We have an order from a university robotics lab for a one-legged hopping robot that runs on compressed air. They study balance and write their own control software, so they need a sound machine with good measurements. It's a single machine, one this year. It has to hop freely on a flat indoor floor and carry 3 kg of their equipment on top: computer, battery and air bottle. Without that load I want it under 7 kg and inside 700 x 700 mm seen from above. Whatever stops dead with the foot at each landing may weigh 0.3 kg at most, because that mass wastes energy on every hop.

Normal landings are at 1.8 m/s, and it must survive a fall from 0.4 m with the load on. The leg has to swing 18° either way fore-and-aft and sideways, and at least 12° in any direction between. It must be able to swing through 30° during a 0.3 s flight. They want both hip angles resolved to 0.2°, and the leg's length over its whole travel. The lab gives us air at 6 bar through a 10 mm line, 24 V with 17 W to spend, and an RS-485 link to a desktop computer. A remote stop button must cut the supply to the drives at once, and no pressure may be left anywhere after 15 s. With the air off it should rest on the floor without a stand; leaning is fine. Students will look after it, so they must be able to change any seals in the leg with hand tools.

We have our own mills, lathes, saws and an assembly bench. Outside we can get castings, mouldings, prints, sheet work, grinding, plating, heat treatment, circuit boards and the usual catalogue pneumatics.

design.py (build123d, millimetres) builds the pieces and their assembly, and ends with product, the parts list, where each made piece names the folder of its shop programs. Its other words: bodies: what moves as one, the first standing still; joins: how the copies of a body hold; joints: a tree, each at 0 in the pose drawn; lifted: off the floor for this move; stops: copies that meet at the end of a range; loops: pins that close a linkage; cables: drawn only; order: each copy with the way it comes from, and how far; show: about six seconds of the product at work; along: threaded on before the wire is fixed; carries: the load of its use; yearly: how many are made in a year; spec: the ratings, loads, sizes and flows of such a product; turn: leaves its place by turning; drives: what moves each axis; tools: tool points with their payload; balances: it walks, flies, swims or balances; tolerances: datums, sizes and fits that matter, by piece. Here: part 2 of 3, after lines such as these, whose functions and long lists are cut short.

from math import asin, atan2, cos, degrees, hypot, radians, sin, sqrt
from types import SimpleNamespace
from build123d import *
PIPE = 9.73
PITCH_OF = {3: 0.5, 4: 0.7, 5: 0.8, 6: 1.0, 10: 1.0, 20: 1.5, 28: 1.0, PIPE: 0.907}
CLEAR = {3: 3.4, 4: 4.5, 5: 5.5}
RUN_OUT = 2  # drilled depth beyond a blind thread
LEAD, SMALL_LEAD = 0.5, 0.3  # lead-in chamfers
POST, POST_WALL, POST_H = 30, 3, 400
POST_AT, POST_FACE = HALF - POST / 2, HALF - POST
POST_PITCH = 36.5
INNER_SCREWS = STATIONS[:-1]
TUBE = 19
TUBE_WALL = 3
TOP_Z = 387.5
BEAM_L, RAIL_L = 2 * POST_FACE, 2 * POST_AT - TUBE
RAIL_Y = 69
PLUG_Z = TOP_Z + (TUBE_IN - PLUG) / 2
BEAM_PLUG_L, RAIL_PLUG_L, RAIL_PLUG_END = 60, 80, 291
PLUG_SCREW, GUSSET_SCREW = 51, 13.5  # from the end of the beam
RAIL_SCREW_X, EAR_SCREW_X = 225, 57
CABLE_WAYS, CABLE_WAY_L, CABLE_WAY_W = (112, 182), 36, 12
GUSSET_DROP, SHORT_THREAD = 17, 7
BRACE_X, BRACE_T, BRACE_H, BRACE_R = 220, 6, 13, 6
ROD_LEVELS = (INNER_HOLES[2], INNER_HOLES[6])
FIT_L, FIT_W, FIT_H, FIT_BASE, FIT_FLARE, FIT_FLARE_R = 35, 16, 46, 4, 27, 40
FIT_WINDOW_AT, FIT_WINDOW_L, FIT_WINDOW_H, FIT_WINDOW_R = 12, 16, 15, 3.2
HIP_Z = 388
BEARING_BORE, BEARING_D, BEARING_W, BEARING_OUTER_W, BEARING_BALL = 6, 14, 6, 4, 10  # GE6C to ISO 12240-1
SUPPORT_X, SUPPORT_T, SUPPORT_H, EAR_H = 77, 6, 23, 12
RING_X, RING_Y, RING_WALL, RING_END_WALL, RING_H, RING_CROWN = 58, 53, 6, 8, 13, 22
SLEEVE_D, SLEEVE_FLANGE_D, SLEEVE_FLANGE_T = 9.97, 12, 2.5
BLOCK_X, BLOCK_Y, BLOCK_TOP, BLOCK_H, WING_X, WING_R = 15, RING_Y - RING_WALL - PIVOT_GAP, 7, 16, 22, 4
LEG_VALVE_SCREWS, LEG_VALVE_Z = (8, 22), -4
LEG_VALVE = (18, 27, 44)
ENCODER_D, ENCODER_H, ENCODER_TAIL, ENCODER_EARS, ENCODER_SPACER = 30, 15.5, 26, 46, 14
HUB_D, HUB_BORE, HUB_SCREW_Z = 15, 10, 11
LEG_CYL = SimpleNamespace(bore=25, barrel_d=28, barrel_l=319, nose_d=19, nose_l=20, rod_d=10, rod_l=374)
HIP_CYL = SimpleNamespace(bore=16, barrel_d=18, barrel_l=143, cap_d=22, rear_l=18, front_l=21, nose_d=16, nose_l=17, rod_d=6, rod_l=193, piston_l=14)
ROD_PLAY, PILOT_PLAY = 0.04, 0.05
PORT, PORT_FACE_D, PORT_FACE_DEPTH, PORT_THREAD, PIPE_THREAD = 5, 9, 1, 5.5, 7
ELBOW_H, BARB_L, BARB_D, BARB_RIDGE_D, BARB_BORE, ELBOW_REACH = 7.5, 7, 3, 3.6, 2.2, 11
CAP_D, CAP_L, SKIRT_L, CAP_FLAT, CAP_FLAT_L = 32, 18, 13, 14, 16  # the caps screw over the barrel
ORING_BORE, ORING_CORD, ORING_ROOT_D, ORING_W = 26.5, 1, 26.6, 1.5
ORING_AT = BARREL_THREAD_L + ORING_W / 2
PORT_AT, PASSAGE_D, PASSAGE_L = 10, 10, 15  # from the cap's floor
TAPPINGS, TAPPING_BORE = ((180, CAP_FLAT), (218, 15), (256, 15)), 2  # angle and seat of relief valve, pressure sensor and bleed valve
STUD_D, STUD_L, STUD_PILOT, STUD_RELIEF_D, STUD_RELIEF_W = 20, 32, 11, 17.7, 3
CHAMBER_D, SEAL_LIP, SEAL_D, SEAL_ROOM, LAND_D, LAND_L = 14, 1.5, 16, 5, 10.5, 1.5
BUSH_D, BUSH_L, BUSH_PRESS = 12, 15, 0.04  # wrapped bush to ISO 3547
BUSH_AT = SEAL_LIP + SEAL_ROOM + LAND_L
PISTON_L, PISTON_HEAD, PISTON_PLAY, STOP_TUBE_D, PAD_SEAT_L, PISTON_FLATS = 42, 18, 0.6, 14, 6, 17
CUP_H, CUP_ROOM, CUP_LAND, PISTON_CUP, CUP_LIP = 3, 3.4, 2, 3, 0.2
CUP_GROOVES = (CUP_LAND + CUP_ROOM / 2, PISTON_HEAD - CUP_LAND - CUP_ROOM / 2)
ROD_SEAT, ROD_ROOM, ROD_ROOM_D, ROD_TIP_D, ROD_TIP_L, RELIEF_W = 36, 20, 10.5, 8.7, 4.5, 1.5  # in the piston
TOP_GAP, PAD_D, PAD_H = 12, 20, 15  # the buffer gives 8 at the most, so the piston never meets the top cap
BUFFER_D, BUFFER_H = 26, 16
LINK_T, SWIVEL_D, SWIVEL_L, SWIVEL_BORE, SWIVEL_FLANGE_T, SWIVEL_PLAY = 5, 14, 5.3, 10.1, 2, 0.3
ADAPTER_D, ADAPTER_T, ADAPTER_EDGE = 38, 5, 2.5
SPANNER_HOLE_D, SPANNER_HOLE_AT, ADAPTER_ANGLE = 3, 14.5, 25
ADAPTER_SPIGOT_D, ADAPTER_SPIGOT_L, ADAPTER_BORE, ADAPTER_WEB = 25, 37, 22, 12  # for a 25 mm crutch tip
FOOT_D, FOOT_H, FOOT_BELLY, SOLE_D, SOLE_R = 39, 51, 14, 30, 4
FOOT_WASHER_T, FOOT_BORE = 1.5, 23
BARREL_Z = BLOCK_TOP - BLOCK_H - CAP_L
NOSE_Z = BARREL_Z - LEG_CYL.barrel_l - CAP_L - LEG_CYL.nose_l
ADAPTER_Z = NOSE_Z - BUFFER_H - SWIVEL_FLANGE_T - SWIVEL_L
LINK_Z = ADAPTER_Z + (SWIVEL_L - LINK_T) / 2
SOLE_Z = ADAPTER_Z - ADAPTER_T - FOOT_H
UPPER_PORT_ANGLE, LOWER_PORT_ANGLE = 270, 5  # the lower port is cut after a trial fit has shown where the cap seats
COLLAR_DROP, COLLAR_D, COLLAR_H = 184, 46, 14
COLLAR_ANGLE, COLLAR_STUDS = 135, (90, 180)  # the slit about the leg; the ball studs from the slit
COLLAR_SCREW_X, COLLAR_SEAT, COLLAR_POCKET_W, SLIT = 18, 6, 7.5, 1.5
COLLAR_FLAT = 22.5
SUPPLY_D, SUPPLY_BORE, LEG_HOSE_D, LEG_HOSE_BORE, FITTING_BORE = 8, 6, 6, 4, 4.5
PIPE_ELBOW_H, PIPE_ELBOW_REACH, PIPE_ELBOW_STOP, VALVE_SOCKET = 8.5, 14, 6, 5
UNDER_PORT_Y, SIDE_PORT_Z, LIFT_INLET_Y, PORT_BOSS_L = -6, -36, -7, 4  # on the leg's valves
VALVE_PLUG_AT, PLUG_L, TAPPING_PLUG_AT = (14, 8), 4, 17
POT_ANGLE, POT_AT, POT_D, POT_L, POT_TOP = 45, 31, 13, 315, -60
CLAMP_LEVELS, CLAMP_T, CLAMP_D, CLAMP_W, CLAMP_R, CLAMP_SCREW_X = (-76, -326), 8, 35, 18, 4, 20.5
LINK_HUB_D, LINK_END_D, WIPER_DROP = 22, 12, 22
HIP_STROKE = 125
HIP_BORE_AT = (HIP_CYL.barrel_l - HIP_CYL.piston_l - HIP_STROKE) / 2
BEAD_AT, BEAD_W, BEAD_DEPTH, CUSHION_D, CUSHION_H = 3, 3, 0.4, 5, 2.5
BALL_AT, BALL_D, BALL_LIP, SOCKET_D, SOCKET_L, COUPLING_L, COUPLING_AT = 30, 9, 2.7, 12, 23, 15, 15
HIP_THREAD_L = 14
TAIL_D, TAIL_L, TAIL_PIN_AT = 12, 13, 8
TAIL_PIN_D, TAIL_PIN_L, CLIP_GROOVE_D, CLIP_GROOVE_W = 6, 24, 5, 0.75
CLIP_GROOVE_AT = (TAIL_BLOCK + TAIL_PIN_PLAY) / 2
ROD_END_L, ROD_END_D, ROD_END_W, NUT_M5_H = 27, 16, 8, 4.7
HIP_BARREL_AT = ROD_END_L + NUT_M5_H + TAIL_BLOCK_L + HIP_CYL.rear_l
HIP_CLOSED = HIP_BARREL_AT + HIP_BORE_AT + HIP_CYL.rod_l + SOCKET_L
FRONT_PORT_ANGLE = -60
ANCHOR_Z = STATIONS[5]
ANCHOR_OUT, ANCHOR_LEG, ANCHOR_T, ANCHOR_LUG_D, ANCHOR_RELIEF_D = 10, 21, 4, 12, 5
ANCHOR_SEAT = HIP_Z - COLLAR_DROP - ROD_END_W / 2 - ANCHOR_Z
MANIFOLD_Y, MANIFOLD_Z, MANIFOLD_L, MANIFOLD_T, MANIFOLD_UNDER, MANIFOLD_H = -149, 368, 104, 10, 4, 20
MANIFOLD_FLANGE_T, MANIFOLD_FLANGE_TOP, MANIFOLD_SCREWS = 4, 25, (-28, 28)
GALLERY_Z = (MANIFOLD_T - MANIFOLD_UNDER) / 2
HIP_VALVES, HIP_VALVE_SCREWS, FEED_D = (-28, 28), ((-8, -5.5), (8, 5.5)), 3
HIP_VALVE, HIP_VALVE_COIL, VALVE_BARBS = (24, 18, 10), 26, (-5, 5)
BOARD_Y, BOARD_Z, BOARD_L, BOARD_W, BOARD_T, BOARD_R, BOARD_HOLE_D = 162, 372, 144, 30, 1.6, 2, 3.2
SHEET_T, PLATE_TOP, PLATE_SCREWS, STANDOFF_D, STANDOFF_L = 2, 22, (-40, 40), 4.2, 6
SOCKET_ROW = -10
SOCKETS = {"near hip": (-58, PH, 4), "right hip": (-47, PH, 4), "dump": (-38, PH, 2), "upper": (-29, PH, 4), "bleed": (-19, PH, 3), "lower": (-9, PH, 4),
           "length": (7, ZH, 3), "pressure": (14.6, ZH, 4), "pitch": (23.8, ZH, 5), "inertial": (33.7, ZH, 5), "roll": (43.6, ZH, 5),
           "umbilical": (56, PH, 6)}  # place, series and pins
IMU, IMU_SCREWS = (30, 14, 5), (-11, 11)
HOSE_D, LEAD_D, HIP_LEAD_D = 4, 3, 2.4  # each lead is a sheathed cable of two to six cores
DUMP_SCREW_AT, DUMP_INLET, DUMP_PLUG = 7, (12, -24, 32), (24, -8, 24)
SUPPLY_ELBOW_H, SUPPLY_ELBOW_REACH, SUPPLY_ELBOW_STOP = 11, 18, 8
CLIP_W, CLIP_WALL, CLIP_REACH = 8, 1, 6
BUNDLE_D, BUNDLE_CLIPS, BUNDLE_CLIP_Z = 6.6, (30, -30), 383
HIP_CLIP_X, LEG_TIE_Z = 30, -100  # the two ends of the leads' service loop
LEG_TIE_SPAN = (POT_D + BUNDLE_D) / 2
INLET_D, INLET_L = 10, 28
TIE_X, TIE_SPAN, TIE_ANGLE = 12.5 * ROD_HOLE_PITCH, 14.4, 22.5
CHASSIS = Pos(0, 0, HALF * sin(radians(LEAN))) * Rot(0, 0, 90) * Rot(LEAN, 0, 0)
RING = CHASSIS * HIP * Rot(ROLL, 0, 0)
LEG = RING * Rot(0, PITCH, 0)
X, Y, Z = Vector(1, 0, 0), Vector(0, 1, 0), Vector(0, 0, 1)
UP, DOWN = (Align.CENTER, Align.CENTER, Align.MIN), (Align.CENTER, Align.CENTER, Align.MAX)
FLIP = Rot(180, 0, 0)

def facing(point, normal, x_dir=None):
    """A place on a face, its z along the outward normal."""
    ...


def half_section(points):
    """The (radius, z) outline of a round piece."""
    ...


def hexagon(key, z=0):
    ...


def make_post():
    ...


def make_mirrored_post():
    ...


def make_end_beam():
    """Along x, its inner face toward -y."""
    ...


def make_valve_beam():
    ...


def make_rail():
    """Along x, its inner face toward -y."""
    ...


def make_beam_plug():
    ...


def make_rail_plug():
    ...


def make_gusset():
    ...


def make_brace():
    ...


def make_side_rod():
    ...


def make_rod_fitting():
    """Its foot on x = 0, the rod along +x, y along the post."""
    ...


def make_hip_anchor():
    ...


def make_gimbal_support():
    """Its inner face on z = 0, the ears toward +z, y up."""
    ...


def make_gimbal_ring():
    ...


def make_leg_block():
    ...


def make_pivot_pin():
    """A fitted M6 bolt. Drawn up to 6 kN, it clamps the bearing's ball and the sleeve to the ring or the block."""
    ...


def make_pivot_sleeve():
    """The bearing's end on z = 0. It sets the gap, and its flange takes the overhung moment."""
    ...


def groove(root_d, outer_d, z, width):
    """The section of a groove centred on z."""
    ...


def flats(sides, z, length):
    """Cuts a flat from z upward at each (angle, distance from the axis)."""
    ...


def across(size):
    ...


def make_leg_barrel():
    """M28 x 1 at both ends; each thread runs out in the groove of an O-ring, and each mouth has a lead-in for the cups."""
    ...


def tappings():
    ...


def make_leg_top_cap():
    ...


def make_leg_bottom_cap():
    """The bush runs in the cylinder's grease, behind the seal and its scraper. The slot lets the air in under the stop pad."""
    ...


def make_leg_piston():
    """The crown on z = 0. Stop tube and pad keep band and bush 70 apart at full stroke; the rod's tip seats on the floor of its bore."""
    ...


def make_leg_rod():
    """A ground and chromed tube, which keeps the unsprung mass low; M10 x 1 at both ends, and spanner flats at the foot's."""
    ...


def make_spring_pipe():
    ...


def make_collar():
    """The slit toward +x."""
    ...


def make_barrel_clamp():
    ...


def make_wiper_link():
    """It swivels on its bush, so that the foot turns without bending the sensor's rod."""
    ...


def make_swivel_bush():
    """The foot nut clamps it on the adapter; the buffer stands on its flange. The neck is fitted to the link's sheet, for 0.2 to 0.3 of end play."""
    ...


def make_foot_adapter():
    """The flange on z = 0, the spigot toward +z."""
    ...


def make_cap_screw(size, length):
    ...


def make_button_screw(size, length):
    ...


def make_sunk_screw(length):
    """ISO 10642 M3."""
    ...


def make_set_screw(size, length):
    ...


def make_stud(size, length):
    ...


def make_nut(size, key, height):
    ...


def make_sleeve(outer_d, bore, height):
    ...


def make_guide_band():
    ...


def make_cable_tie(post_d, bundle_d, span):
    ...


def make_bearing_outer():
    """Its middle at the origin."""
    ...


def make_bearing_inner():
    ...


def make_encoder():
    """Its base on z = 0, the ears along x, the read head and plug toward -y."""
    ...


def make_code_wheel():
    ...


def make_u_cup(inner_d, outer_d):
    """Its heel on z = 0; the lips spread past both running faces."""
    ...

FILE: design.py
def make_rod_seal():
    """A cup with a scraper lip; its heel on z = 0, the pressure toward +z."""
    inner, outer, height = LEG_CYL.rod_d / 2, SEAL_D / 2, SEAL_ROOM - 0.5
    with BuildPart() as seal:
        revolve(half_section([(inner - CUP_LIP, -1), (inner + 0.5, -1), (inner + 1.5, 0), (outer - CUP_LIP, 0), (outer + CUP_LIP, height), (outer - 0.8, height),
                              ((inner + outer) / 2, height / 2), (inner + 0.8, height), (inner - CUP_LIP, height), (inner + CUP_LIP, 0.5)]), Axis.Z)
    return seal.part


def make_o_ring():
    with BuildPart() as ring:
        Torus((ORING_BORE + ORING_CORD) / 2, ORING_CORD / 2)
    return ring.part


def hip_caps():
    """Rear and front: the place of each cap (z toward the tube, its port toward +x) and its length."""
    return [(Pos(), HIP_CYL.rear_l), (Pos(0, 0, HIP_CYL.barrel_l) * Rot(0, 0, FRONT_PORT_ANGLE) * FLIP, HIP_CYL.front_l)]


def make_hip_barrel():
    """The case of a bought round-body cylinder: the tube from z = 0, the tail toward -z, the cushion screws toward -x."""
    size = HIP_CYL
    with BuildPart() as case:
        for (place, length), stub in zip(hip_caps(), (((TAIL_D - PILOT_PLAY) / 2, TAIL_L), (size.nose_d / 2, size.nose_l))):
            with Locations(place):
                Cylinder(size.cap_d / 2, length, align=DOWN)
                with Locations((0, 0, -length)):
                    Cylinder(*stub, align=DOWN)
        chamfer([edge for edge in case.edges().filter_by(GeomType.CIRCLE) if edge.radius > size.barrel_d / 2], LEAD)
        ends = case.edges().filter_by(GeomType.CIRCLE).sort_by(Axis.Z)
        chamfer([ends[0], ends[-1]], LEAD)
        Cylinder(size.barrel_d / 2, size.barrel_l, align=UP)
        for z in (BEAD_AT, size.barrel_l - BEAD_AT):
            revolve(groove(size.barrel_d - 2 * BEAD_DEPTH, size.barrel_d, z, BEAD_W), Axis.Z, mode=Mode.SUBTRACT)
        with Locations([facing((0, 0, z), -X) for z in (-size.rear_l / 2, size.barrel_l + size.front_l / 2)]):
            Cylinder(CUSHION_D / 2, size.cap_d / 2 + CUSHION_H, align=UP)
        with Locations((0, 0, HIP_BORE_AT)):
            Cylinder(size.bore / 2, size.piston_l + HIP_STROKE, align=UP, mode=Mode.SUBTRACT)
            Cylinder(size.rod_d / 2, size.rod_l, align=UP, mode=Mode.SUBTRACT)
        for place, length in hip_caps():
            with Locations(place):
                Hole(size.cap_d / 4, length / 2 + PORT / 2)
                with Locations(facing((size.cap_d / 2, 0, -length / 2), X)):
                    CounterBoreHole(PORT / 2, PORT_FACE_D / 2, PORT_FACE_DEPTH, size.cap_d / 2)
        with Locations(facing((0, 0, -size.rear_l - TAIL_PIN_AT), Y)):
            Hole(TAIL_PIN_D / 2)
    return case.part


def make_hip_rod():
    """Piston and rod of the bought cylinder, the piston's crown on z = 0."""
    size, shoulder = HIP_CYL, HIP_CYL.rod_l - HIP_THREAD_L
    with BuildPart() as rod:
        Cylinder((size.bore - ROD_PLAY) / 2, size.piston_l, align=UP)
        Cylinder((size.rod_d - ROD_PLAY) / 2, shoulder, align=UP)
        Cylinder(5 / 2, size.rod_l, align=UP)
        chamfer(rod.edges().sort_by(Axis.Z)[-1], LEAD)
        flats(across(5.2), shoulder - 4, 4)
    return rod.part


def barb(length=BARB_L):
    """A ridged barb for 4 x 2.5 hose, at the current locations."""
    Cylinder(BARB_D / 2, length, align=UP)
    with Locations((0, 0, length)):
        Cone(BARB_RIDGE_D / 2, BARB_D / 2 - 0.1, BARB_L / 2, align=DOWN)
    Cylinder(BARB_BORE / 2, length, align=UP, mode=Mode.SUBTRACT)


def make_elbow():
    """Its seat on z = 0, the barb toward +x."""
    with BuildPart() as elbow:
        extrude(hexagon(7), amount=3)
        Cylinder(3.4, ELBOW_H + 3, align=UP)
        fillet(elbow.edges().sort_by(Axis.Z)[-1], 1.2)
        Cylinder(PORT / 2, 4, align=DOWN)
        with Locations(facing((0, 0, ELBOW_H), X)):
            barb(ELBOW_REACH)
        Hole(1.25, ELBOW_H + 1.5)
    return elbow.part


def make_pipe_elbow(tube_d, bore, height, reach, stop):
    """G1/8, its seat on z = 0; the tube enters from +x as far as the stop."""
    with BuildPart() as elbow:
        Cylinder(tube_d / 2 + 2, height + tube_d / 2 + 2.5, align=UP)
        chamfer(elbow.edges().sort_by(Axis.Z)[-1], LEAD)
        extrude(hexagon(13), amount=2.5)
        Cylinder(PIPE / 2, PIPE_THREAD - 1.5, align=DOWN)
        outlet = facing((0, 0, height), X, Y)
        with Locations(outlet):
            Cylinder(tube_d / 2 + 1.5, reach, align=UP)
        with BuildSketch(Plane(outlet).offset(reach)):
            RegularPolygon(tube_d / 2 + 2, 6, major_radius=False)
        extrude(amount=-6)
        with Locations(outlet * Pos(0, 0, reach)):
            Hole(tube_d / 2, reach - stop)
            Hole(bore / 2, reach)
        Hole(bore / 2 + 0.2, height + bore / 2 + 0.5)
    return elbow.part


def make_tapping_unit(diameter, length, plug=True):
    """Relief valve, pressure sensor or bleed valve: an M5 nipple toward -z, the plug toward +x."""
    with BuildPart() as unit:
        with Locations((0, 0, 4)):
            Cylinder(diameter / 2, length - 4, align=UP)
        chamfer(unit.edges().filter_by(GeomType.CIRCLE), LEAD)
        extrude(hexagon(8), amount=4)
        Cylinder(PORT / 2, 4, align=DOWN)
        if plug:
            with Locations(facing((0, 0, TAPPING_PLUG_AT), X)):
                Cylinder(2, diameter / 2 + RUN_OUT, align=UP)
        Hole(TAPPING_BORE / 2, 6)
    return unit.part


def valve_port(tube_d, bore, depth):
    """A push-in socket on a boss, at the current locations; its bore goes on so deep into the valve."""
    Cylinder(tube_d / 2 + 2, PORT_BOSS_L, align=UP)
    Hole(tube_d / 2, PORT_BOSS_L)
    Hole(bore / 2, depth)


def leg_valve():
    """Its back on x = 0, its top on z = 0, its plug underneath."""
    depth, width, height = LEG_VALVE
    with BuildPart() as valve:
        Box(depth, width, height, align=(Align.MIN, Align.CENTER, Align.MAX))
        fillet(valve.edges().filter_by(Axis.Z), 1.5)
        with Locations((*VALVE_PLUG_AT, -height)):
            Box(4, 7, PLUG_L, align=DOWN)
        with Locations([facing((depth, y - sum(LEG_VALVE_SCREWS) / 2, LEG_VALVE_Z), X) for y in LEG_VALVE_SCREWS]):
            Hole(CLEAR[3] / 2)
    return valve.part


def make_leg_valve():
    """For the air spring: the supply enters underneath and goes on through the side; the pipe to the cap sits in the back. Drawn filling."""
    depth, width, height = LEG_VALVE
    pipe_y, pipe_z = sum(LEG_VALVE_SCREWS) / 2 - CAP_FLAT - PIPE_ELBOW_H, BARREL_Z + PORT_AT
    with BuildPart() as valve:
        add(leg_valve())
        with Locations(facing((depth / 2, UNDER_PORT_Y, -height), -Z)):
            valve_port(SUPPLY_D, SUPPLY_BORE, height + pipe_z + SUPPLY_BORE / 2)
        with Locations(facing((depth / 2, width / 2, SIDE_PORT_Z), Y)):
            valve_port(LEG_HOSE_D, FITTING_BORE, width / 2 - UNDER_PORT_Y)
        with Locations(facing((0, pipe_y, pipe_z), -X)):
            Hole(LEG_HOSE_D / 2, VALVE_SOCKET)
            Hole(FITTING_BORE / 2, depth / 2 + 1)
    return valve.part


def make_lift_valve():
    """For the lower chamber: the supply enters at the back, the outlet is underneath. Drawn filling."""
    depth, _, height = LEG_VALVE
    with BuildPart() as valve:
        add(leg_valve())
        with Locations(facing((0, LIFT_INLET_Y, SIDE_PORT_Z), -X)):
            valve_port(LEG_HOSE_D, FITTING_BORE, depth / 2 + 1)
        with Locations(facing((depth / 2, UNDER_PORT_Y, -height), -Z)):
            valve_port(LEG_HOSE_D, FITTING_BORE + 1, height + SIDE_PORT_Z + SUPPLY_BORE / 2)
    return valve.part


def make_hip_valve():
    """Its gasket face on z = 0, the coil toward -x, the outlet barbs toward -y."""
    length, width, height = HIP_VALVE
    with BuildPart() as valve:
        Box(length, width, height, align=UP)
        with Locations((-(length + HIP_VALVE_COIL) / 2, 0, 1)):
            Box(HIP_VALVE_COIL, width - 2, height - 1, align=UP)
        with Locations((-HIP_VALVE_COIL, 0, height)):
            Box(8, 8, 7, align=UP)  # angled plug
        with Locations([facing((x, -width / 2, height / 2), -Y) for x in VALVE_BARBS]):
            barb()
        Hole(FEED_D / 2, height / 2)
        with Locations([(x, y, height) for x, y in HIP_VALVE_SCREWS]):
            Hole(CLEAR[3] / 2)
    return valve.part


def make_dump_valve():
    """Its outlet nipple toward -z, its bracket toward +y, the socket for the 10 mm air line toward -y. Drawn open.

    The nipple is turned until the bracket lies on the beam, and a sealing lock nut then holds it; the bracket's slot takes up the pitch."""
    inlet_x, inlet_y, inlet_z = DUMP_INLET
    with BuildPart() as valve:
        Cylinder(PIPE / 2, 12)
        extrude(hexagon(13), amount=4)
        with Locations((0, 0, 6)):
            Box(14, 16, 36, align=UP)
        with Locations((0, -14, 17)):
            Box(DUMP_PLUG[0] - PLUG_L, 18, 25, align=Align.MIN)
        with Locations(facing(DUMP_PLUG, X)):
            Box(6, 6, PLUG_L, align=DOWN)
        with Locations((-GALLERY_Z, 8, 1)):
            Box(SHEET_T, MANIFOLD_FLANGE_TOP - 8, 24, align=Align.MIN)
        with BuildSketch(Plane.YZ):
            with Locations((TOP_Z - MANIFOLD_Z, DUMP_SCREW_AT)):
                SlotCenterToCenter(2 * PITCH_OF[PIPE], CLEAR[3], rotation=90)
        extrude(amount=-GALLERY_Z, mode=Mode.SUBTRACT)
        with Locations(facing(DUMP_INLET, -Y)):
            Cylinder(7.5, 10, align=DOWN)
            Hole(5, 10)
            Hole(SUPPLY_BORE / 2 + 0.5, 3.2 - inlet_y)
        with Locations(facing((inlet_x, 0, inlet_z), -X)):
            Cylinder(SUPPLY_BORE / 2, inlet_x, align=UP, mode=Mode.SUBTRACT)
        Hole(SUPPLY_BORE / 2 + 0.2, inlet_z + SUPPLY_BORE / 2 + 0.5)
    return valve.part


def make_ball_stud():
    """The ball's centre at the origin, the stud toward -z."""
    seat = COLLAR_FLAT - BALL_AT
    with BuildPart() as stud:
        Sphere(BALL_D / 2)
        Cylinder(1.8, -seat, align=DOWN)
        extrude(hexagon(8, seat), amount=2)
        with Locations((0, 0, seat)):
            Cylinder(5 / 2, 6, align=DOWN)
    return stud.part


def make_ball_cup():
    """Its lip is swaged over the ball."""
    with BuildPart() as socket:
        revolve(half_section([(0, -BALL_LIP), (SOCKET_D / 2 - 1, -BALL_LIP), (SOCKET_D / 2, 1 - BALL_LIP), (SOCKET_D / 2, 5), (5 / 2, 7), (5 / 2, SOCKET_L), (0, SOCKET_L)]), Axis.Z)
        Sphere(BALL_D / 2 + 0.03, mode=Mode.SUBTRACT)
    return socket.part


def make_rod_end():
    """The eye about x, the shank toward +z."""
    with BuildPart() as end:
        Cylinder(ROD_END_D / 2, ROD_END_W - 2, rotation=(0, 90, 0))
        revolve(half_section([(0, 6), (2.9, 6), (2.9, 11), (3.8, 14), (3.8, ROD_END_L - 4), (4.5, ROD_END_L - 4), (4.5, ROD_END_L), (0, ROD_END_L)]), Axis.Z)
        Sphere(5.58, rotation=(0, 90, 0), mode=Mode.SUBTRACT)
        with Locations((0, 0, ROD_END_L)):
            Hole(5 / 2, 11)
    return end.part


def make_rod_end_ball():
    with BuildPart() as ball:
        Sphere(5.55)
        Box(ROD_END_D, ROD_END_D, ROD_END_W, mode=Mode.INTERSECT)
        Hole(5.05 / 2)
    return ball.part


def make_potentiometer():
    """Its lead at z = 0, the case toward -z."""
    with BuildPart() as case:
        Cylinder(POT_D / 2, POT_L, align=DOWN)
        chamfer(case.edges().filter_by(GeomType.CIRCLE), LEAD)
        with Locations((0, 0, -POT_L / 2)):
            Cylinder(5, POT_L - 20, mode=Mode.SUBTRACT)
        with Locations((0, 0, -POT_L)):
            Hole(2.05, 10)
    return case.part


def make_wiper_rod():
    """The tapped end on z = 0, the wiper at the top."""
    top = POT_TOP - WIPER_DROP - LINK_Z - LINK_T
    with BuildPart() as rod:
        with Locations((0, 0, top)):
            Cylinder(4 / 2, top, align=DOWN)
            Cylinder(4.9, 12, align=DOWN)
        extrude(hexagon(6), amount=10)
        Hole(3 / 2, 8)
    return rod.part


def make_buffer():
    with BuildPart() as buffer:
        Cylinder(BUFFER_D / 2, BUFFER_H, align=UP)
        fillet(buffer.edges().sort_by(Axis.Z)[-1], 2)
        with Locations(facing((0, 0, 0), -Z)):
            CounterBoreHole(LEG_CYL.rod_d / 2 - 0.1, 10, 5.5)
    return buffer.part


def make_foot():
    """The sole on z = 0."""
    with BuildPart() as foot:
        with BuildSketch(Plane.XZ):
            with BuildLine():
                Polyline((ADAPTER_D / 2 - 1, FOOT_H), (0, FOOT_H), (0, 0), (SOLE_D / 2 - SOLE_R, 0))
                RadiusArc((SOLE_D / 2 - SOLE_R, 0), (SOLE_D / 2, SOLE_R), -SOLE_R)
                ThreePointArc((SOLE_D / 2, SOLE_R), (FOOT_D / 2, FOOT_H - FOOT_BELLY), (ADAPTER_D / 2 - 1, FOOT_H))
            make_face()
        revolve(axis=Axis.Z)
        with Locations((0, 0, FOOT_H)):
            Hole(FOOT_BORE / 2, ADAPTER_SPIGOT_L + FOOT_WASHER_T)
    return foot.part


def make_grommet():
    """The outer face of the wall on z = 0."""
    with BuildPart() as grommet:
        for z, rim, height in ((-1, 4, 1), (0, 0.2, TUBE_WALL), (TUBE_WALL, 1, 0.8)):
            with BuildSketch(Plane.XY.offset(z)):
                SlotOverall(CABLE_WAY_L + rim, CABLE_WAY_W + rim)
                SlotOverall(CABLE_WAY_L - 1.6, CABLE_WAY_W - 1.6, mode=Mode.SUBTRACT)
            extrude(amount=height)
    return grommet.part


def make_inertial_unit():
    with BuildPart() as unit:
        Box(*IMU, align=UP)
        fillet(unit.edges().filter_by(Axis.Z), 2)
        with Locations([(x, 0) for x in IMU_SCREWS]):
            Hole(CLEAR[3] / 2)
    return unit.part


def make_connector(series, pins):
    """A JST header with its keyed plug in it."""
    with BuildPart() as connector:
        Box((pins + 1) * series.pitch, series.depth, series.header_h, align=UP)
        Box((pins + 1) * series.pitch - 1, series.depth - 1, series.mated_h, align=UP)
        with Locations((0, -series.depth / 2, 2)):
            Box((pins - 1) * series.pitch - 1, 1, series.mated_h, align=UP, mode=Mode.SUBTRACT)
    return connector.part


# ---------------------------------------------------------------- places

TURNS = [CHASSIS, CHASSIS * Rot(0, 0, 180)]
RAILS = [turn * Pos(0, RAIL_Y, TOP_Z) for turn in TURNS]  # far, near
BEAMS = [turn * Pos(-POST_AT, 0, TOP_Z) * Rot(0, 0, 90) for turn in TURNS]  # near, far
BEAM_ENDS = [beam * Rot(0, 0, angle) * Pos(-BEAM_L / 2, 0, 0) for beam in BEAMS for angle in (0, 180)]
RAIL_ENDS = [rail * Rot(0, 0, angle) for rail in RAILS for angle in (0, 180)]
SUPPORTS = [turn * facing((SUPPORT_X, 0, HIP_Z), -X, -Y) for turn in TURNS]
SIDE_RODS = [CHASSIS * Rot(0, 0, angle) * facing((0, -POST_AT, z), -Y, X) for angle in (0, 90, 180, 270) for z in ROD_LEVELS]
FITTINGS = [rod * Rot(0, 0, angle) * Pos(-POST_FACE, 0, 0) for rod in SIDE_RODS for angle in (0, 180)]
ANCHORS = [CHASSIS * Rot(0, 0, angle) * Pos(-POST_FACE, -POST_FACE, ANCHOR_Z) for angle in (0, 90)]  # near, right

PIVOTS = [RING * facing(out * reach, -out) for out, reach in ((X, SUPPORT_X + SUPPORT_T), (-X, SUPPORT_X + SUPPORT_T), (Y, RING_Y), (-Y, RING_Y))]
BEARINGS = [pivot * Pos(0, 0, BEARING_W / 2) for pivot in PIVOTS]
ENCODERS = [SUPPORTS[0], RING * facing((0, RING_Y - RING_WALL, 0), -Y, X)]
LEG_VALVES = [LEG * Rot(0, 0, angle) * Pos(WING_X, -sum(LEG_VALVE_SCREWS) / 2, 0) for angle in (0, 180)]  # upper, lower chamber

LEG_BARREL = LEG * Pos(0, 0, BARREL_Z) * Rot(0, 0, UPPER_PORT_ANGLE) * FLIP
LEG_FRONT = LEG * Pos(0, 0, BARREL_Z - LEG_CYL.barrel_l) * Rot(0, 0, LOWER_PORT_ANGLE)
LEG_NOSE = LEG_FRONT * Pos(0, 0, -CAP_L - LEG_CYL.nose_l)
LEG_PISTON = LEG_BARREL * Pos(0, 0, TOP_GAP)
PISTON_CUPS = [LEG_PISTON * Pos(0, 0, z) * turn * Pos(0, 0, -CUP_ROOM / 2) for z, turn in zip(CUP_GROOVES, (FLIP, Pos()))]  # each with its lips toward its own chamber
LEG_ELBOWS = [place * facing((CAP_FLAT, 0, -PORT_AT), X, toward) for place, toward in ((LEG_BARREL, -Y), (LEG_FRONT, Z))]
RELIEF, GAUGE, BLEED = [LEG_BARREL * place for place in tappings()]
COLLAR = LEG * Pos(0, 0, -COLLAR_DROP) * Rot(0, 0, COLLAR_ANGLE)
SENSOR = LEG * Rot(0, 0, POT_ANGLE)
CLAMPS = [SENSOR * Pos(0, 0, z) for z in CLAMP_LEVELS]
LEG_TIE = SENSOR * Pos(POT_AT, 0, LEG_TIE_Z) * Rot(0, 0, 90 - POT_ANGLE)

EYES = [anchor * Pos(ANCHOR_OUT, ANCHOR_OUT, ANCHOR_SEAT + ROD_END_W / 2) for anchor in ANCHORS]
BALLS = [COLLAR * Rot(0, 0, angle) * facing((BALL_AT, 0, 0), X) for angle in COLLAR_STUDS]
SPANS = [ball.position - eye.position for ball, eye in zip(BALLS, EYES)]
STRUTS = [facing(eye.position, span, span.cross(span.cross(CHASSIS.z_axis.direction))) for eye, span in zip(EYES, SPANS)]  # z toward the leg, x down
ROD_TIPS = [strut * Pos(0, 0, span.length) * FLIP for strut, span in zip(STRUTS, SPANS)]
HIP_BARRELS = [strut * Pos(0, 0, HIP_BARREL_AT) for strut in STRUTS]
HIP_RODS = [tip * Pos(0, 0, SOCKET_L + HIP_CYL.rod_l) * FLIP for tip in ROD_TIPS]
TAIL_PINS = [place * facing((0, 0, -HIP_CYL.rear_l - TAIL_PIN_AT), Y, X) for place in HIP_BARRELS]
CLIPS = [pin * turn * Pos(0, 0, CLIP_GROOVE_AT) for pin in TAIL_PINS for turn in (Pos(), FLIP)]
ELBOWS = [barrel * place * facing((HIP_CYL.cap_d / 2 - PORT_FACE_DEPTH, 0, -length / 2), X, toward)
          for barrel, side in zip(HIP_BARRELS, (-Y, Y)) for (place, length), toward in zip(hip_caps(), (side - Z, Z))]

MANIFOLD = CHASSIS * facing((-RAIL_L / 2, MANIFOLD_Y, MANIFOLD_Z), X, Y)
VALVES = [MANIFOLD * Pos(x, 0, MANIFOLD_T) for x in HIP_VALVES]  # right, near cylinder
DUMP, SUPPLY_ELBOW = [MANIFOLD * facing((side * MANIFOLD_L / 2, 0, GALLERY_Z), X * side, Z) for side in (-1, 1)]
PLATE = CHASSIS * facing((-RAIL_L / 2, BOARD_Y, BOARD_Z), X, Y)
BOARD_TOP = PLATE * Pos(0, 0, STANDOFF_L + BOARD_T)
INERTIAL = RAILS[0] * Pos(0, 0, -TUBE / 2) * FLIP
LEAD_CLIPS = [CHASSIS * facing((-RAIL_L / 2, y, BUNDLE_CLIP_Z), X, Y) for y in BUNDLE_CLIPS]
HIP_CLIP = RAILS[0] * Pos(HIP_CLIP_X, 0, -TUBE / 2) * FLIP
INLET_CLIP = CHASSIS * facing((-POST_FACE, POST_AT, INNER_SCREWS[-1]), X, Z)
INLET = INLET_CLIP * facing((0, -CLIP_REACH - INLET_D / 2, CLIP_WALL + INLET_D / 2), X)
TIES = [CHASSIS * Pos(side * TIE_X, -POST_AT, ROD_LEVELS[1]) * Rot(TIE_ANGLE, 0, 0) * facing((0, 0, 0), X, -Z) for side in (-1, 1)]

FITTING_HOLES = [place * facing((0, side * POST_PITCH / 2, 0), X, Y) for place in FITTINGS for side in (-1, 1)]
ANCHOR_HOLES = [place * facing(-along * POST / 2, out, Z) for place in ANCHORS for out, along in ((X, Y), (Y, X))]
POST_NUTS = [hole * Pos(0, 0, -POST_WALL) * FLIP for hole in (*FITTING_HOLES, *ANCHOR_HOLES, INLET_CLIP)]


def sockets(series, pins):
    return [BOARD_TOP * Pos(x, SOCKET_ROW, 0) for x, *kind in SOCKETS.values() if kind == [series, pins]]


# ---------------------------------------------------------------- hoses and leads


def at(place, x=0, y=0, z=0):
    return [round(v, 4) for v in (place * Pos(x, y, z)).position]


def way(place, direction=Z):
    return [round(v, 6) for v in (place * Pos(direction)).position - place.position]


def within(frame, place, x=0, y=0, z=0):
    """A point of one place, in the coordinates of another."""
    return (frame.inverse() * place * Pos(x, y, z)).position


def line(diameter, finish, *runs):
    """Each run (body, place, corners) is fast to one body and has rounded corners; between two runs the line hangs free."""
    through = []
    for body, place, corners in runs:
        corners = [Vector(corner) for corner in corners]
        headings = [(b - a).normalized() for a, b in zip(corners, corners[1:])]
        points = [(corners[0], headings[0])]
        for corner, before, after in zip(corners[1:], headings, headings[1:]):
            half_angle = radians(before.get_angle(after)) / 2
            tangent = 3.2 * diameter * max(sin(half_angle) / cos(half_angle), 0.3)
            points += [(corner - before * tangent, before), (corner + after * tangent, after)]
        points.append((corners[-1], headings[-1]))
        through += [[body, at(place, *point), way(place, heading)] for point, heading in points]
    return {"d": diameter, "finish": finish, "through": through}


def hose(*runs, diameter=HOSE_D):
    return line(diameter, "clear plastic", *runs)


def lead(*runs, diameter=LEAD_D):
    return line(diameter, "grey plastic", *runs)


def in_bundle(place, count, lane, diameter):
    """The place of one lead in a round bundle that runs along x."""
    return place * Rot(360 / count * (lane - 1), 0, 0) * Pos(0, 0, (BUNDLE_D - diameter) / 2)


def clip_loop(clip):
    return clip * Pos(0, -CLIP_REACH - BUNDLE_D / 2, CLIP_WALL + BUNDLE_D / 2)


def through_rail(y, lift=0):
    """Up through one cable way of a rail and down through the next."""
    low, high, ramp = TOP_Z - 17.5 + lift, TOP_Z + lift, 16
    inner, outer = CABLE_WAYS
    return [(-outer - ramp, y, low), (-outer + ramp, y, high), (-inner - ramp, y, high), (-inner + ramp, y, low)]


def hoses():
    def from_hip_valve(valve, barb_x, x, y, z):
        tip = within(CHASSIS, valve, barb_x, -HIP_VALVE[1] / 2 - BARB_L, HIP_VALVE[2] / 2)
        return [tip, (tip.X, tip.Y, 338), (x, tip.Y - 12 - (x - tip.X) / 2, z), (x, y, z)]

    def onto_elbow(frame, elbow, straight):
        return [within(frame, elbow, ELBOW_REACH + run, 0, ELBOW_H) for run in (straight, 0)]

    def under_valve(valve, *runs):
        return [within(LEG, valve, LEG_VALVE[0] / 2, UNDER_PORT_Y, -LEG_VALVE[2] - PORT_BOSS_L - run) for run in runs]

    first, second = VALVE_BARBS
    supply = [within(CHASSIS, SUPPLY_ELBOW, SUPPLY_ELBOW_REACH + run, 0, SUPPLY_ELBOW_H) for run in (0, 12)]
    link = (within(LEG, LEG_VALVES[0], LEG_VALVE[0] / 2, LEG_VALVE[1] / 2 + PORT_BOSS_L, SIDE_PORT_Z), within(LEG, LEG_VALVES[1], -PORT_BOSS_L, LIFT_INLET_Y, SIDE_PORT_Z))
    lower_port = [within(LEG, LEG_ELBOWS[1], PIPE_ELBOW_REACH + run, 0, PIPE_ELBOW_H) for run in (25, 0)]
    return [
        hose(("frame", CHASSIS, [*from_hip_valve(VALVES[1], first, -230, -254, 334), (-230, -254, 290)]),
             ("near barrel", STRUTS[0], onto_elbow(STRUTS[0], ELBOWS[1], 130))),
        hose(("frame", CHASSIS, [*from_hip_valve(VALVES[1], second, -219, -264, 330), (-219, -264, 270)]),
             ("near barrel", STRUTS[0], onto_elbow(STRUTS[0], ELBOWS[0], 2))),
        hose(("frame", CHASSIS, [*from_hip_valve(VALVES[0], second, -244, -270, 338), (-244, -270, 246), (-190, -281.5, 246), (190, -281.5, 246)]),
             ("right barrel", STRUTS[1], onto_elbow(STRUTS[1], ELBOWS[2], 2))),
        hose(("frame", CHASSIS, [*from_hip_valve(VALVES[0], first, -250, -268, 338), (-250, -268, 241.5), (-190, -279.5, 241.5), (165, -279.5, 241.5)]),
             ("right barrel", STRUTS[1], [(25, -4, 50), (25, -4, 90), *onto_elbow(STRUTS[1], ELBOWS[3], 20)])),
        hose(("frame", CHASSIS, [*supply, (-212, -RAIL_Y, 370), *through_rail(-RAIL_Y)]),
             ("ring", RING, [(-12, -34, -86), (-2, -30, -87)]), ("leg", LEG, under_valve(LEG_VALVES[0], 2, 0)), diameter=SUPPLY_D),
        hose(("leg", LEG, [link[0], (link[0].X, link[1].Y, SIDE_PORT_Z), link[1]]), diameter=LEG_HOSE_D),
        hose(("leg", LEG, [*under_valve(LEG_VALVES[1], 0, 14), (2, 25, -88), (26, 2, -112), (26, 7.5, -160), (26, 7.5, -285), *lower_port]), diameter=LEG_HOSE_D),
    ]

def leads():
    def plug(name):
        x, series, _ = SOCKETS[name]
        return within(CHASSIS, BOARD_TOP, x, SOCKET_ROW, series.mated_h)

    def along_beam(name):
        lane = ("near hip", "right hip", "dump").index(name)
        start, x = plug(name), -250 + 3.5 * lane
        held = within(CHASSIS, in_bundle(clip_loop(LEAD_CLIPS[0]), 3, lane, LEAD_D))
        return [start, (x, start.Y, start.Z), (x, 86, start.Z), (held.X, 44, held.Z), (held.X, -40, held.Z), (x - 6, -66, 357), (x - 1, -100, 357)]

    def onto_hip_valve(valve):
        return [within(CHASSIS, valve, 4 - HIP_VALVE_COIL + run, 0, HIP_VALVE[2] + 4) for run in (10, 0)]

    on_leg = ("upper", "bleed", "lower", "length", "pressure")

    def to_hip(name):
        lane = (*on_leg, "pitch", "inertial", "roll").index(name)
        start, x, z = plug(name), -250, 358 - HIP_LEAD_D * lane
        y, lift = RAIL_Y + HIP_LEAD_D * (lane // 2 - 1.5), 1.5 - 3 * (lane % 2)
        return [start, (x, start.Y, start.Z), (x, start.Y - 20, z), (x, 100, z), (-214, y, 370 + lift), *through_rail(y, lift)]

    def to_leg(name, level, *corners):
        """Along the far rail to its clip, round a free loop, and up through the tie on the potentiometer to the level at which it turns off."""
        lane = on_leg.index(name)
        clip = within(CHASSIS, in_bundle(clip_loop(HIP_CLIP), len(on_leg), lane, HIP_LEAD_D))
        belly = in_bundle(facing((40, 54, -130), (-4, 3, 4), (-3, -4, 0)), len(on_leg), lane, HIP_LEAD_D)
        tie = within(LEG, in_bundle(LEG_TIE * facing((LEG_TIE_SPAN, 0, 0), X, Z), len(on_leg), lane, HIP_LEAD_D))
        return lead(("frame", CHASSIS, [*to_hip(name), clip + (-70, 3, -4), clip + (-17, 1.5, -1), clip + (-7, 0, 0), clip + X * 5]),
                    ("ring", RING, [at(belly, x) for x in (-1, 1)]),
                    ("leg", LEG, [tie - Z * 3, tie + Z * 5, tie + (0, 4, 18), (tie.X, tie.Y + 4, level), *corners]), diameter=HIP_LEAD_D)

    def onto_leg_valve(valve):
        return [within(LEG, valve, *VALVE_PLUG_AT, -LEG_VALVE[2] - PLUG_L - run) for run in (9, 0)]

    def onto_tapping(unit):
        return [within(LEG, unit, run, 0, TAPPING_PLUG_AT) for run in (12, 7)]

    def onto_encoder(frame, encoder):
        return [within(frame, encoder, 0, -ENCODER_TAIL - run, ENCODER_H / 2) for run in (18, 4)]

    return [
        lead(("frame", CHASSIS, [*along_beam("near hip"), *onto_hip_valve(VALVES[1])])),
        lead(("frame", CHASSIS, [*along_beam("right hip"), (-247.5, -160, 359), *onto_hip_valve(VALVES[0])])),
        lead(("frame", CHASSIS, [*along_beam("dump"), (-242, -180, 357), *[within(CHASSIS, DUMP, *(Vector(DUMP_PLUG) + X * run)) for run in (11, 0)]])),
        to_leg("upper", -60, (37, 30, -58), *onto_leg_valve(LEG_VALVES[0])),
        to_leg("bleed", -54, (38, 14, -44), *onto_tapping(BLEED)),
        to_leg("lower", -57, *onto_leg_valve(LEG_VALVES[1])),
        to_leg("length", -52, *[within(LEG, SENSOR, POT_AT - 2, -2, POT_TOP + run) for run in (8, 0)]),
        to_leg("pressure", -44, *onto_tapping(GAUGE)),
        lead(("frame", CHASSIS, to_hip("pitch")), ("ring", RING, onto_encoder(RING, ENCODERS[1])), diameter=HIP_LEAD_D),
        lead(("frame", CHASSIS, [*to_hip("inertial"), *[within(CHASSIS, INERTIAL, -IMU[0] / 2 - run, 0, IMU[2] / 2) for run in (30, 0)]]), diameter=HIP_LEAD_D),
        lead(("frame", CHASSIS, [*to_hip("roll"), (-40, 86, 372), (74, 86, 372), (72, 25, 344), *onto_encoder(CHASSIS, ENCODERS[0])]), diameter=HIP_LEAD_D),
        lead(("frame", CHASSIS, [plug("umbilical"), plug("umbilical") + X * 13, *[within(CHASSIS, INLET, 0, 0, INLET_L / 2 + run) for run in (13, 0)]])),
    ]


# ---------------------------------------------------------------- parts list and order of assembly


def named(piece, *numbers):
    return [f"{piece}-{n}" for n in numbers]


def one_each(number, *pieces):
    return [f"{piece}-{number}" for piece in pieces]


def thread(male, size, start, end):
    return {"male": male, "d": size, "pitch": PITCH_OF[size], "from": [0, 0, start], "to": [0, 0, end]}


def made(folder, material="aluminium 6061-T6", finish="aluminium", **more):
    return {"folder": folder, "material": material, "finish": finish, **more}


def bought(name, material, finish, grams, **more):
    return {"bought": name, "material": material, "finish": finish, "grams": grams, **more}


def standard(name):
    return {"bought": name, "finish": "stainless steel"}


def put(names, place=None, direction=Z, travel=40):
    step = {"put": [names] if isinstance(names, str) else names}
    return step if place is None else {**step, "from": way(place, direction), "travel": travel}


def group(name, *steps):
    return {"group": name, "steps": list(steps)}


def post_nuts(*numbers):
    """Through the holes in the opposite wall."""
    return put(named("Post nut", *numbers), POST_NUTS[numbers[0] - 1])


def bearing(n):
    return put(one_each(n, "Bearing outer ring", "Bearing inner ring"), PIVOTS[n - 1], -Z, 10)


def encoder_steps(n):
    place, pair = ENCODERS[n - 1], (2 * n - 1, 2 * n)
    return [put(named("Spacer", *pair), place), put(one_each(n, "Encoder", "Code wheel"), place), put(named("Encoder screw", *pair), place),
            put(f"Pivot sleeve-{2 * n - 1}", place)]


def frame_steps():
    steps = []
    for n, (rail, beam) in enumerate(zip(RAILS, ("Valve beam-1", "End beam-1")), 1):
        pair = (2 * n - 1, 2 * n)
        steps += [
            group(f"rail {n}", put(f"Rail-{n}"), *[put(f"Rail plug-{k}", RAIL_ENDS[k - 1], -X, 80) for k in pair], put(named("Rail screw", *pair), rail)),
            group(f"beam {n}", put(beam), *[put(f"Beam plug-{k}", BEAM_ENDS[k - 1], -X, 70) for k in pair], put(named("Beam screw", *pair), CHASSIS),
                  put(named("Gusset", *pair), CHASSIS, -Z), put(named("Gusset top screw", *pair), CHASSIS)),
            group(f"support {n}", put(f"Gimbal support-{n}"), bearing(n), *(encoder_steps(1) if n == 1 else [])),
        ]
    for n in range(1, len(SIDE_RODS) + 1):
        ends = [put(f"{piece}-{k}", FITTINGS[k - 1], -X) for k in (2 * n - 1, 2 * n) for piece in ("Rod fitting", "Rod screw")]
        steps.append(group(f"side {n}", put(f"Side rod-{n}"), *ends))
    steps += [
        put("@rail 1"), put("@support 1", CHASSIS, -Y), put("@support 2", CHASSIS, -Y), put(named("Support screw", 1, 2), CHASSIS),
        put(named("Brace", 1, 2), CHASSIS, -Y), put(named("Brace screw", 1, 2), CHASSIS, Y),
        put("@rail 2", CHASSIS, -Y), put(named("Support screw", 3, 4), CHASSIS), put(named("Brace screw", 3, 4), CHASSIS, -Y),
        put("@beam 1", CHASSIS, -X), put("@beam 2", CHASSIS, X), put(named("Rail bolt", 1, 2, 3, 4), CHASSIS), put(named("Rail nut", 1, 2, 3, 4), CHASSIS, -Z),
    ]
    for n, (end, post) in enumerate(zip(BEAM_ENDS, ("Post-1", "Mirrored post-1", "Post-2", "Mirrored post-2")), 1):
        steps += [put(post, end, -X), put(one_each(n, "Post screw", "Gusset side screw"), end, -X, 50)]
    for n, rod in enumerate(SIDE_RODS, 1):
        steps.append(put(f"@side {n}", rod))
        for k in (2 * n - 1, 2 * n):
            steps += [put(named("Fitting screw", 2 * k - 1, 2 * k), FITTINGS[k - 1], X), post_nuts(2 * k - 1, 2 * k)]
    for n, anchor in enumerate(ANCHORS, 1):
        steps.append(put(f"Hip anchor-{n}", anchor, (X + Y).normalized()))
        for k in (2 * n - 1, 2 * n):
            steps += [put(f"Anchor screw-{k}", ANCHOR_HOLES[k - 1]), post_nuts(len(FITTING_HOLES) + k)]
    return steps


def leg_steps():
    """Seals are stretched into their grooves; collar and clamps go on before the bottom cap."""
    valves = [put(names, place, X) for place, valve, screws in zip(LEG_VALVES, ("Leg valve-1", "Lift valve-1"), ((1, 2), (3, 4))) for names in (valve, named("Leg valve screw", *screws))]
    return [
        group("top cap", put("Leg top cap-1"), put("Leg elbow-1", LEG_ELBOWS[0]), put("Spring pipe-1", LEG_ELBOWS[0], X),
              put("Relief valve-1", RELIEF), put("Pressure sensor-1", GAUGE), put("Bleed valve-1", BLEED)),
        group("bottom cap", put("Leg bottom cap-1"), put("Leg bushing-1", LEG), put("Leg rod seal-1", LEG, -Z), put("Leg elbow-2", LEG_ELBOWS[1])),
        group("piston", put("Leg piston-1"), put("Guide band-1", LEG), put("Leg piston seal-1", LEG), put("Leg piston seal-2", LEG, -Z, 60),
              put("Leg rod-1", LEG, -Z, 60), put("Stop pad-1", LEG, -Z, LEG_CYL.rod_l)),
        group("leg", put("Leg barrel-1"), *[put(copy, LEG, -Z, LEG_CYL.barrel_l) for copy in ("Barrel clamp-1", "Collar-1", "Barrel clamp-2")], put("Collar screw-1", COLLAR, Y),
              put("Leg cap seal-1", LEG), put("Leg cap seal-2", LEG, -Z), put("@top cap", LEG), put("@piston", LEG, -Z, LEG_CYL.barrel_l), put("@bottom cap", LEG, -Z, 100),
              put(["Potentiometer-1", "Wiper rod-1"], LEG, -Z, 360), put(named("Clamp screw", 1, 2), SENSOR, Y),
              *[put(copy, LEG, -Z, 60) for copy in ("Buffer-1", "Foot nut-1", "Swivel bush-1", "Wiper link-1", "Wiper screw-1", "Foot adapter-1", "Foot washer-1", "Foot-1")],
              put("Leg block-1", LEG), *valves, put("Leg nut-1", LEG)),
    ]


def gimbal_steps():
    """Leg and ring each come from below, past the sleeve that is already in the encoder."""
    def pins(first, second):
        return [put(f"Pivot sleeve-{second}", RING), *[put(f"Pivot pin-{n}", PIVOTS[n - 1], -Z) for n in (first, second)]]

    return [
        group("gimbal", put("Gimbal ring-1"), bearing(3), bearing(4), *encoder_steps(2), put("@leg", RING, -Z, 60), *pins(3, 4), put("Hub screw-2", ENCODERS[1], Y)),
        put("@gimbal", CHASSIS, -Z, 420), *pins(1, 2), put("Hub screw-1", ENCODERS[0], Y),
    ]


def strut_steps(n):
    strut, pin = STRUTS[n - 1], TAIL_PINS[n - 1]
    return [
        group(f"strut {n}", put(one_each(n, "Hip barrel", "Hip rod")), *[put(f"Elbow-{k}", ELBOWS[k - 1]) for k in (2 * n - 1, 2 * n)],
              put(f"Tail block-{n}", strut, -Z), put(f"Tail pin-{n}", pin), put(named("Clip", 2 * n - 1, 2 * n), pin, -X),
              put(f"Tail stud-{n}", strut, -Z), put(f"Tail nut-{n}", strut, -Z), put(one_each(n, "Rod end", "Rod end ball"), strut, -Z),
              put(f"Jam nut-{n}", strut), put(f"Coupling nut-{n}", strut), put(one_each(n, "Ball cup", "Ball stud"), strut)),
        {"put": [f"@strut {n}"], "path": [way(BALLS[n - 1], Z * 6), way(CHASSIS, Z * 14), way(strut, Y * (55 if n == 1 else -55)), way(strut, Z * 60), way(CHASSIS, Z * -330)]},
        put(f"Eye screw-{n}", CHASSIS),
    ]


def equipment_steps():
    behind_beam = ["@valves", named("Manifold screw", 1, 2), "@plate", named("Lead clip", 1, 2), named("Bracket screw", *range(1, 6)), "@board", named("Board screw", *range(1, 7))]
    return [
        group("valves", put("Manifold-1"), put("Dump valve-1", DUMP), put("Supply elbow-1", SUPPLY_ELBOW), put(named("Hip valve", 1, 2), MANIFOLD), put(named("Hip valve screw", 1, 2, 3, 4), MANIFOLD)),
        group("plate", put("Board plate-1"), put(named("Standoff", *range(1, 7)), PLATE, -Z)),
        group("board", put("Control board-1"), put(CONNECTORS, PLATE)),
        *[put(names, CHASSIS, X) for names in behind_beam],
        put("Inertial unit-1", INERTIAL), put(named("Inertial screw", 1, 2), INERTIAL), put("Lead clip-3", HIP_CLIP), put("Bracket screw-6", HIP_CLIP),
        put(named("Grommet", 1, 2, 3, 4), CHASSIS, -Z, 20),
        group("inlet", put("Socket clip-1"), put("Umbilical socket-1", INLET, -Z)),
        put("@inlet", INLET_CLIP), put("Socket screw-1", INLET_CLIP), post_nuts(len(POST_NUTS)),
        {"put": [*named("Cable tie", 1, 2), "Lead tie-1"], "in_place": "tied"},
    ]


def hip_ports():
    seat = HIP_CYL.cap_d / 2 - PORT_FACE_DEPTH
    return [{"male": False, "d": PORT, "pitch": PITCH_OF[PORT], "from": at(place, seat, 0, -length / 2), "to": at(place, seat - PORT_THREAD, 0, -length / 2)} for place, length in hip_caps()]


def strut_bodies(n, side):
    pair = (2 * n - 1, 2 * n)
    return {
        f"{side} barrel": [*one_each(n, "Hip barrel", "Tail block", "Tail pin", "Tail stud", "Tail nut", "Rod end"), *named("Clip", *pair), *named("Elbow", *pair)],
        f"{side} rod": one_each(n, "Hip rod", "Jam nut", "Coupling nut", "Ball cup"),
    }


def strut_joints(n, side):
    strut, out = STRUTS[n - 1], round(SPANS[n - 1].length - HIP_CLOSED, 2)
    return [
        {"name": f"{side} anchor", "type": "ball", "on": "frame", "moves": f"{side} barrel", "at": at(strut), "axis": way(CHASSIS), "range": {"tilt": [-5, 5], "lean": [-5, 5], "turn": [-13, 13]}},  # as far as the leg swings it
        {"name": f"{side} stroke", "type": "slide", "on": f"{side} barrel", "moves": f"{side} rod", "at": at(HIP_BARRELS[n - 1], 0, 0, HIP_CYL.barrel_l), "axis": way(strut), "range": [-out, HIP_STROKE - out]},
    ]


def strut_stops(n, side):
    stroke = strut_joints(n, side)[1]
    return [{"joint": stroke["name"], "at": end, "between": one_each(n, "Hip rod", "Hip barrel")} for end in stroke["range"]]


CONNECTORS = ["Two way connector-1", "Three way connector-1", *named("Four way connector", 1, 2, 3, 4), "Umbilical connector-1",
              "Three way sensor connector-1", "Four way sensor connector-1", *named("Five way sensor connector", 1, 2, 3)]
BEARING = "spherical plain bearing GE6C 6 x 14 x 6, PTFE-lined"
ENCODER = "absolute kit encoder 12 bit SSI 5 V with mounting ears and 10 mm set-screw hub"
POTENTIOMETER = "linear potentiometer 10 k 5 V, 275 mm travel"
HIP_CYLINDER = "double-acting round-body air cylinder 16 x 125, cushioned, ports M5, 17 bar"
ROD_END = "rod end SI5 M5 ISO 12240-4"
BALL_JOINT = "swaged in-line ball joint M5 with 9 mm ball, 30 degrees of swing, 1.5 kN pull-out"

if __name__ == "__main__":
    def copies(piece, places):
        return [place * piece for place in places]

    assembly = Compound(children=[
        *copies(make_post(), [turn * Pos(-POST_AT, -POST_AT, 0) * Rot(0, 0, 180) for turn in TURNS]),  # Post
        *copies(make_mirrored_post(), [turn * Pos(-POST_AT, POST_AT, 0) * Rot(0, 0, 180) for turn in TURNS]),  # Mirrored post
        BEAMS[0] * make_valve_beam(),  # Valve beam-1
        BEAMS[1] * make_end_beam(),  # End beam-1
        *copies(make_rail(), RAILS),  # Rail
        *copies(make_beam_plug(), [end * Pos(0, 0, PLUG_Z - TOP_Z) for end in BEAM_ENDS]),  # Beam plug
        *copies(make_rail_plug(), [end * Pos(-RAIL_PLUG_END, 0, PLUG_Z - TOP_Z) for end in RAIL_ENDS]),  # Rail plug
        *copies(make_gusset(), [end * facing((0, 0, -TUBE / 2), -Y, X) for end in BEAM_ENDS]),  # Gusset
        *copies(make_brace(), [turn * Pos(BRACE_X, 0, TOP_Z) for turn in TURNS]),  # Brace
        *copies(make_gimbal_support(), SUPPORTS),  # Gimbal support
        *copies(make_side_rod(), SIDE_RODS),  # Side rod
        *copies(make_rod_fitting(), FITTINGS),  # Rod fitting
        *copies(make_hip_anchor(), ANCHORS),  # Hip anchor
        *copies(make_cap_screw(5, 12), [end * facing((-POST_WALL, 0, PLUG_Z - TOP_Z), -X) for end in BEAM_ENDS]),  # Post screw
        *copies(make_cap_screw(4, 12), [end * Pos(PLUG_SCREW, 0, TUBE / 2) for end in BEAM_ENDS]),  # Beam screw
        *copies(make_sunk_screw(25), [end * Pos(GUSSET_SCREW, 0, TUBE / 2) for end in BEAM_ENDS]),  # Gusset top screw
        *copies(make_cap_screw(3, 8), [end * facing((-POST_WALL, 0, -TUBE / 2 - GUSSET_DROP), -X) for end in BEAM_ENDS]),  # Gusset side screw
        *copies(make_sunk_screw(12), [end * Pos(-RAIL_SCREW_X, 0, TUBE / 2) for end in RAIL_ENDS]),  # Rail screw
        *copies(make_sunk_screw(12), [end * Pos(-EAR_SCREW_X, 0, TUBE / 2) for end in RAIL_ENDS]),  # Support screw
        *copies(make_sunk_screw(35), [end * Pos(-POST_AT, 0, TUBE / 2) for end in RAIL_ENDS]),  # Rail bolt
        *copies(make_nut(3, 5.5, 2.4), [end * Pos(-POST_AT, 0, -TUBE / 2) * FLIP for end in RAIL_ENDS]),  # Rail nut
        *copies(make_sunk_screw(25), [rail * facing((side * BRACE_X, TUBE / 2, 0), Y) for rail in RAILS for side in (-1, 1)]),  # Brace screw
        *copies(make_cap_screw(5, 16), [place * facing((FIT_WINDOW_AT + FIT_WINDOW_L / 2, 0, 0), -X) for place in FITTINGS]),  # Rod screw
        *copies(make_cap_screw(4, 12), [hole * Pos(0, 0, FIT_BASE) for hole in FITTING_HOLES]),  # Fitting screw
        *copies(make_cap_screw(4, 12), [hole * Pos(0, 0, ANCHOR_T) for hole in ANCHOR_HOLES]),  # Anchor screw
        *copies(make_nut(4, 7, 3.2), POST_NUTS),  # Post nut

        RING * make_gimbal_ring(),  # Gimbal ring-1
        LEG * make_leg_block(),  # Leg block-1
        *copies(make_pivot_pin(), PIVOTS),  # Pivot pin
        *copies(make_pivot_sleeve(), [pivot * Pos(0, 0, BEARING_W) for pivot in PIVOTS]),  # Pivot sleeve
        *copies(make_bearing_outer(), BEARINGS),  # Bearing outer ring
        *copies(make_bearing_inner(), BEARINGS),  # Bearing inner ring
        *copies(make_encoder(), ENCODERS),  # Encoder
        *copies(make_code_wheel(), ENCODERS),  # Code wheel
        *copies(make_set_screw(3, 3), [place * facing((0, SLEEVE_D / 2 + 3, HUB_SCREW_Z), Y) for place in ENCODERS]),  # Hub screw
        *copies(make_sleeve(5, 3.2, ENCODER_SPACER), [place * Pos(side * ENCODER_EARS / 2, 0, 0) for place in ENCODERS for side in (-1, 1)]),  # Spacer
        *copies(make_button_screw(3, 20), [place * Pos(side * ENCODER_EARS / 2, 0, ENCODER_H) for place in ENCODERS for side in (-1, 1)]),  # Encoder screw
        LEG_VALVES[0] * make_leg_valve(),  # Leg valve-1
        LEG_VALVES[1] * make_lift_valve(),  # Lift valve-1
        *copies(make_button_screw(3, 25), [place * facing((LEG_VALVE[0], y - sum(LEG_VALVE_SCREWS) / 2, LEG_VALVE_Z), X) for place in LEG_VALVES for y in LEG_VALVE_SCREWS]),  # Leg valve screw

        LEG * Pos(0, 0, BLOCK_TOP) * make_nut(STUD_D, 30, 10),  # Leg nut-1
        LEG_BARREL * make_leg_top_cap(),  # Leg top cap-1
        LEG_BARREL * make_leg_barrel(),  # Leg barrel-1
        LEG_FRONT * make_leg_bottom_cap(),  # Leg bottom cap-1
        *copies(make_o_ring(), [place * Pos(0, 0, ORING_AT) for place in (LEG_BARREL, LEG_FRONT)]),  # Leg cap seal
        LEG_NOSE * Pos(0, 0, BUSH_AT) * make_sleeve(BUSH_D + BUSH_PRESS, LEG_CYL.rod_d, BUSH_L),  # Leg bushing-1
        LEG_NOSE * Pos(0, 0, SEAL_LIP) * make_rod_seal(),  # Leg rod seal-1
        LEG_PISTON * make_leg_piston(),  # Leg piston-1
        *copies(make_u_cup(LEG_CYL.bore - 2 * PISTON_CUP, LEG_CYL.bore), PISTON_CUPS),  # Leg piston seal
        LEG_PISTON * Pos(0, 0, PISTON_L) * make_sleeve(PAD_D, LEG_CYL.rod_d - 0.2, PAD_H),  # Stop pad-1
        LEG_PISTON * Pos(0, 0, PISTON_HEAD / 2) * make_guide_band(),  # Guide band-1
        LEG_PISTON * Pos(0, 0, PISTON_L - ROD_SEAT) * make_leg_rod(),  # Leg rod-1
        LEG * Pos(0, 0, NOSE_Z - BUFFER_H) * make_buffer(),  # Buffer-1
        LEG * Pos(0, 0, NOSE_Z - BUFFER_H) * make_nut(LEG_CYL.rod_d, 16, 5),  # Foot nut-1
        LEG * Pos(0, 0, ADAPTER_Z) * make_swivel_bush(),  # Swivel bush-1
        SENSOR * Pos(0, 0, LINK_Z) * make_wiper_link(),  # Wiper link-1
        LEG * Pos(0, 0, ADAPTER_Z) * Rot(0, 0, ADAPTER_ANGLE) * FLIP * make_foot_adapter(),  # Foot adapter-1
        LEG * Pos(0, 0, ADAPTER_Z - ADAPTER_T - ADAPTER_SPIGOT_L) * FLIP * make_sleeve(24, 6.4, FOOT_WASHER_T),  # Foot washer-1
        LEG * Pos(0, 0, SOLE_Z) * make_foot(),  # Foot-1
        COLLAR * make_collar(),  # Collar-1
        COLLAR * facing((COLLAR_SCREW_X, COLLAR_SEAT, 0), Y) * make_cap_screw(4, 16),  # Collar screw-1
        *copies(make_barrel_clamp(), CLAMPS),  # Barrel clamp
        *copies(make_cap_screw(3, 16), [place * facing((CLAMP_SCREW_X, CLAMP_W / 2, 0), Y) for place in CLAMPS]),  # Clamp screw
        SENSOR * Pos(POT_AT, 0, POT_TOP) * make_potentiometer(),  # Potentiometer-1
        SENSOR * Pos(POT_AT, 0, LINK_Z + LINK_T) * make_wiper_rod(),  # Wiper rod-1
        SENSOR * Pos(POT_AT, 0, LINK_Z) * FLIP * make_cap_screw(3, 10),  # Wiper screw-1
        LEG_TIE * make_cable_tie(POT_D, BUNDLE_D, LEG_TIE_SPAN),  # Lead tie-1
        *copies(make_pipe_elbow(LEG_HOSE_D, FITTING_BORE, PIPE_ELBOW_H, PIPE_ELBOW_REACH, PIPE_ELBOW_STOP), LEG_ELBOWS),  # Leg elbow
        LEG_ELBOWS[0] * facing((PIPE_ELBOW_STOP, 0, PIPE_ELBOW_H), X) * make_spring_pipe(),  # Spring pipe-1
        RELIEF * make_tapping_unit(9, 14, plug=False),  # Relief valve-1
        GAUGE * make_tapping_unit(10, 20),  # Pressure sensor-1
        BLEED * make_tapping_unit(10, 24),  # Bleed valve-1

        *copies(make_rod_end_ball(), EYES),  # Rod end ball
        *copies(make_cap_screw(5, 16), [eye * Pos(0, 0, ROD_END_W / 2) for eye in EYES]),  # Eye screw
        *copies(make_rod_end(), STRUTS),  # Rod end
        *copies(make_stud(5, 20), [strut * Pos(0, 0, ROD_END_L - 8) * FLIP for strut in STRUTS]),  # Tail stud
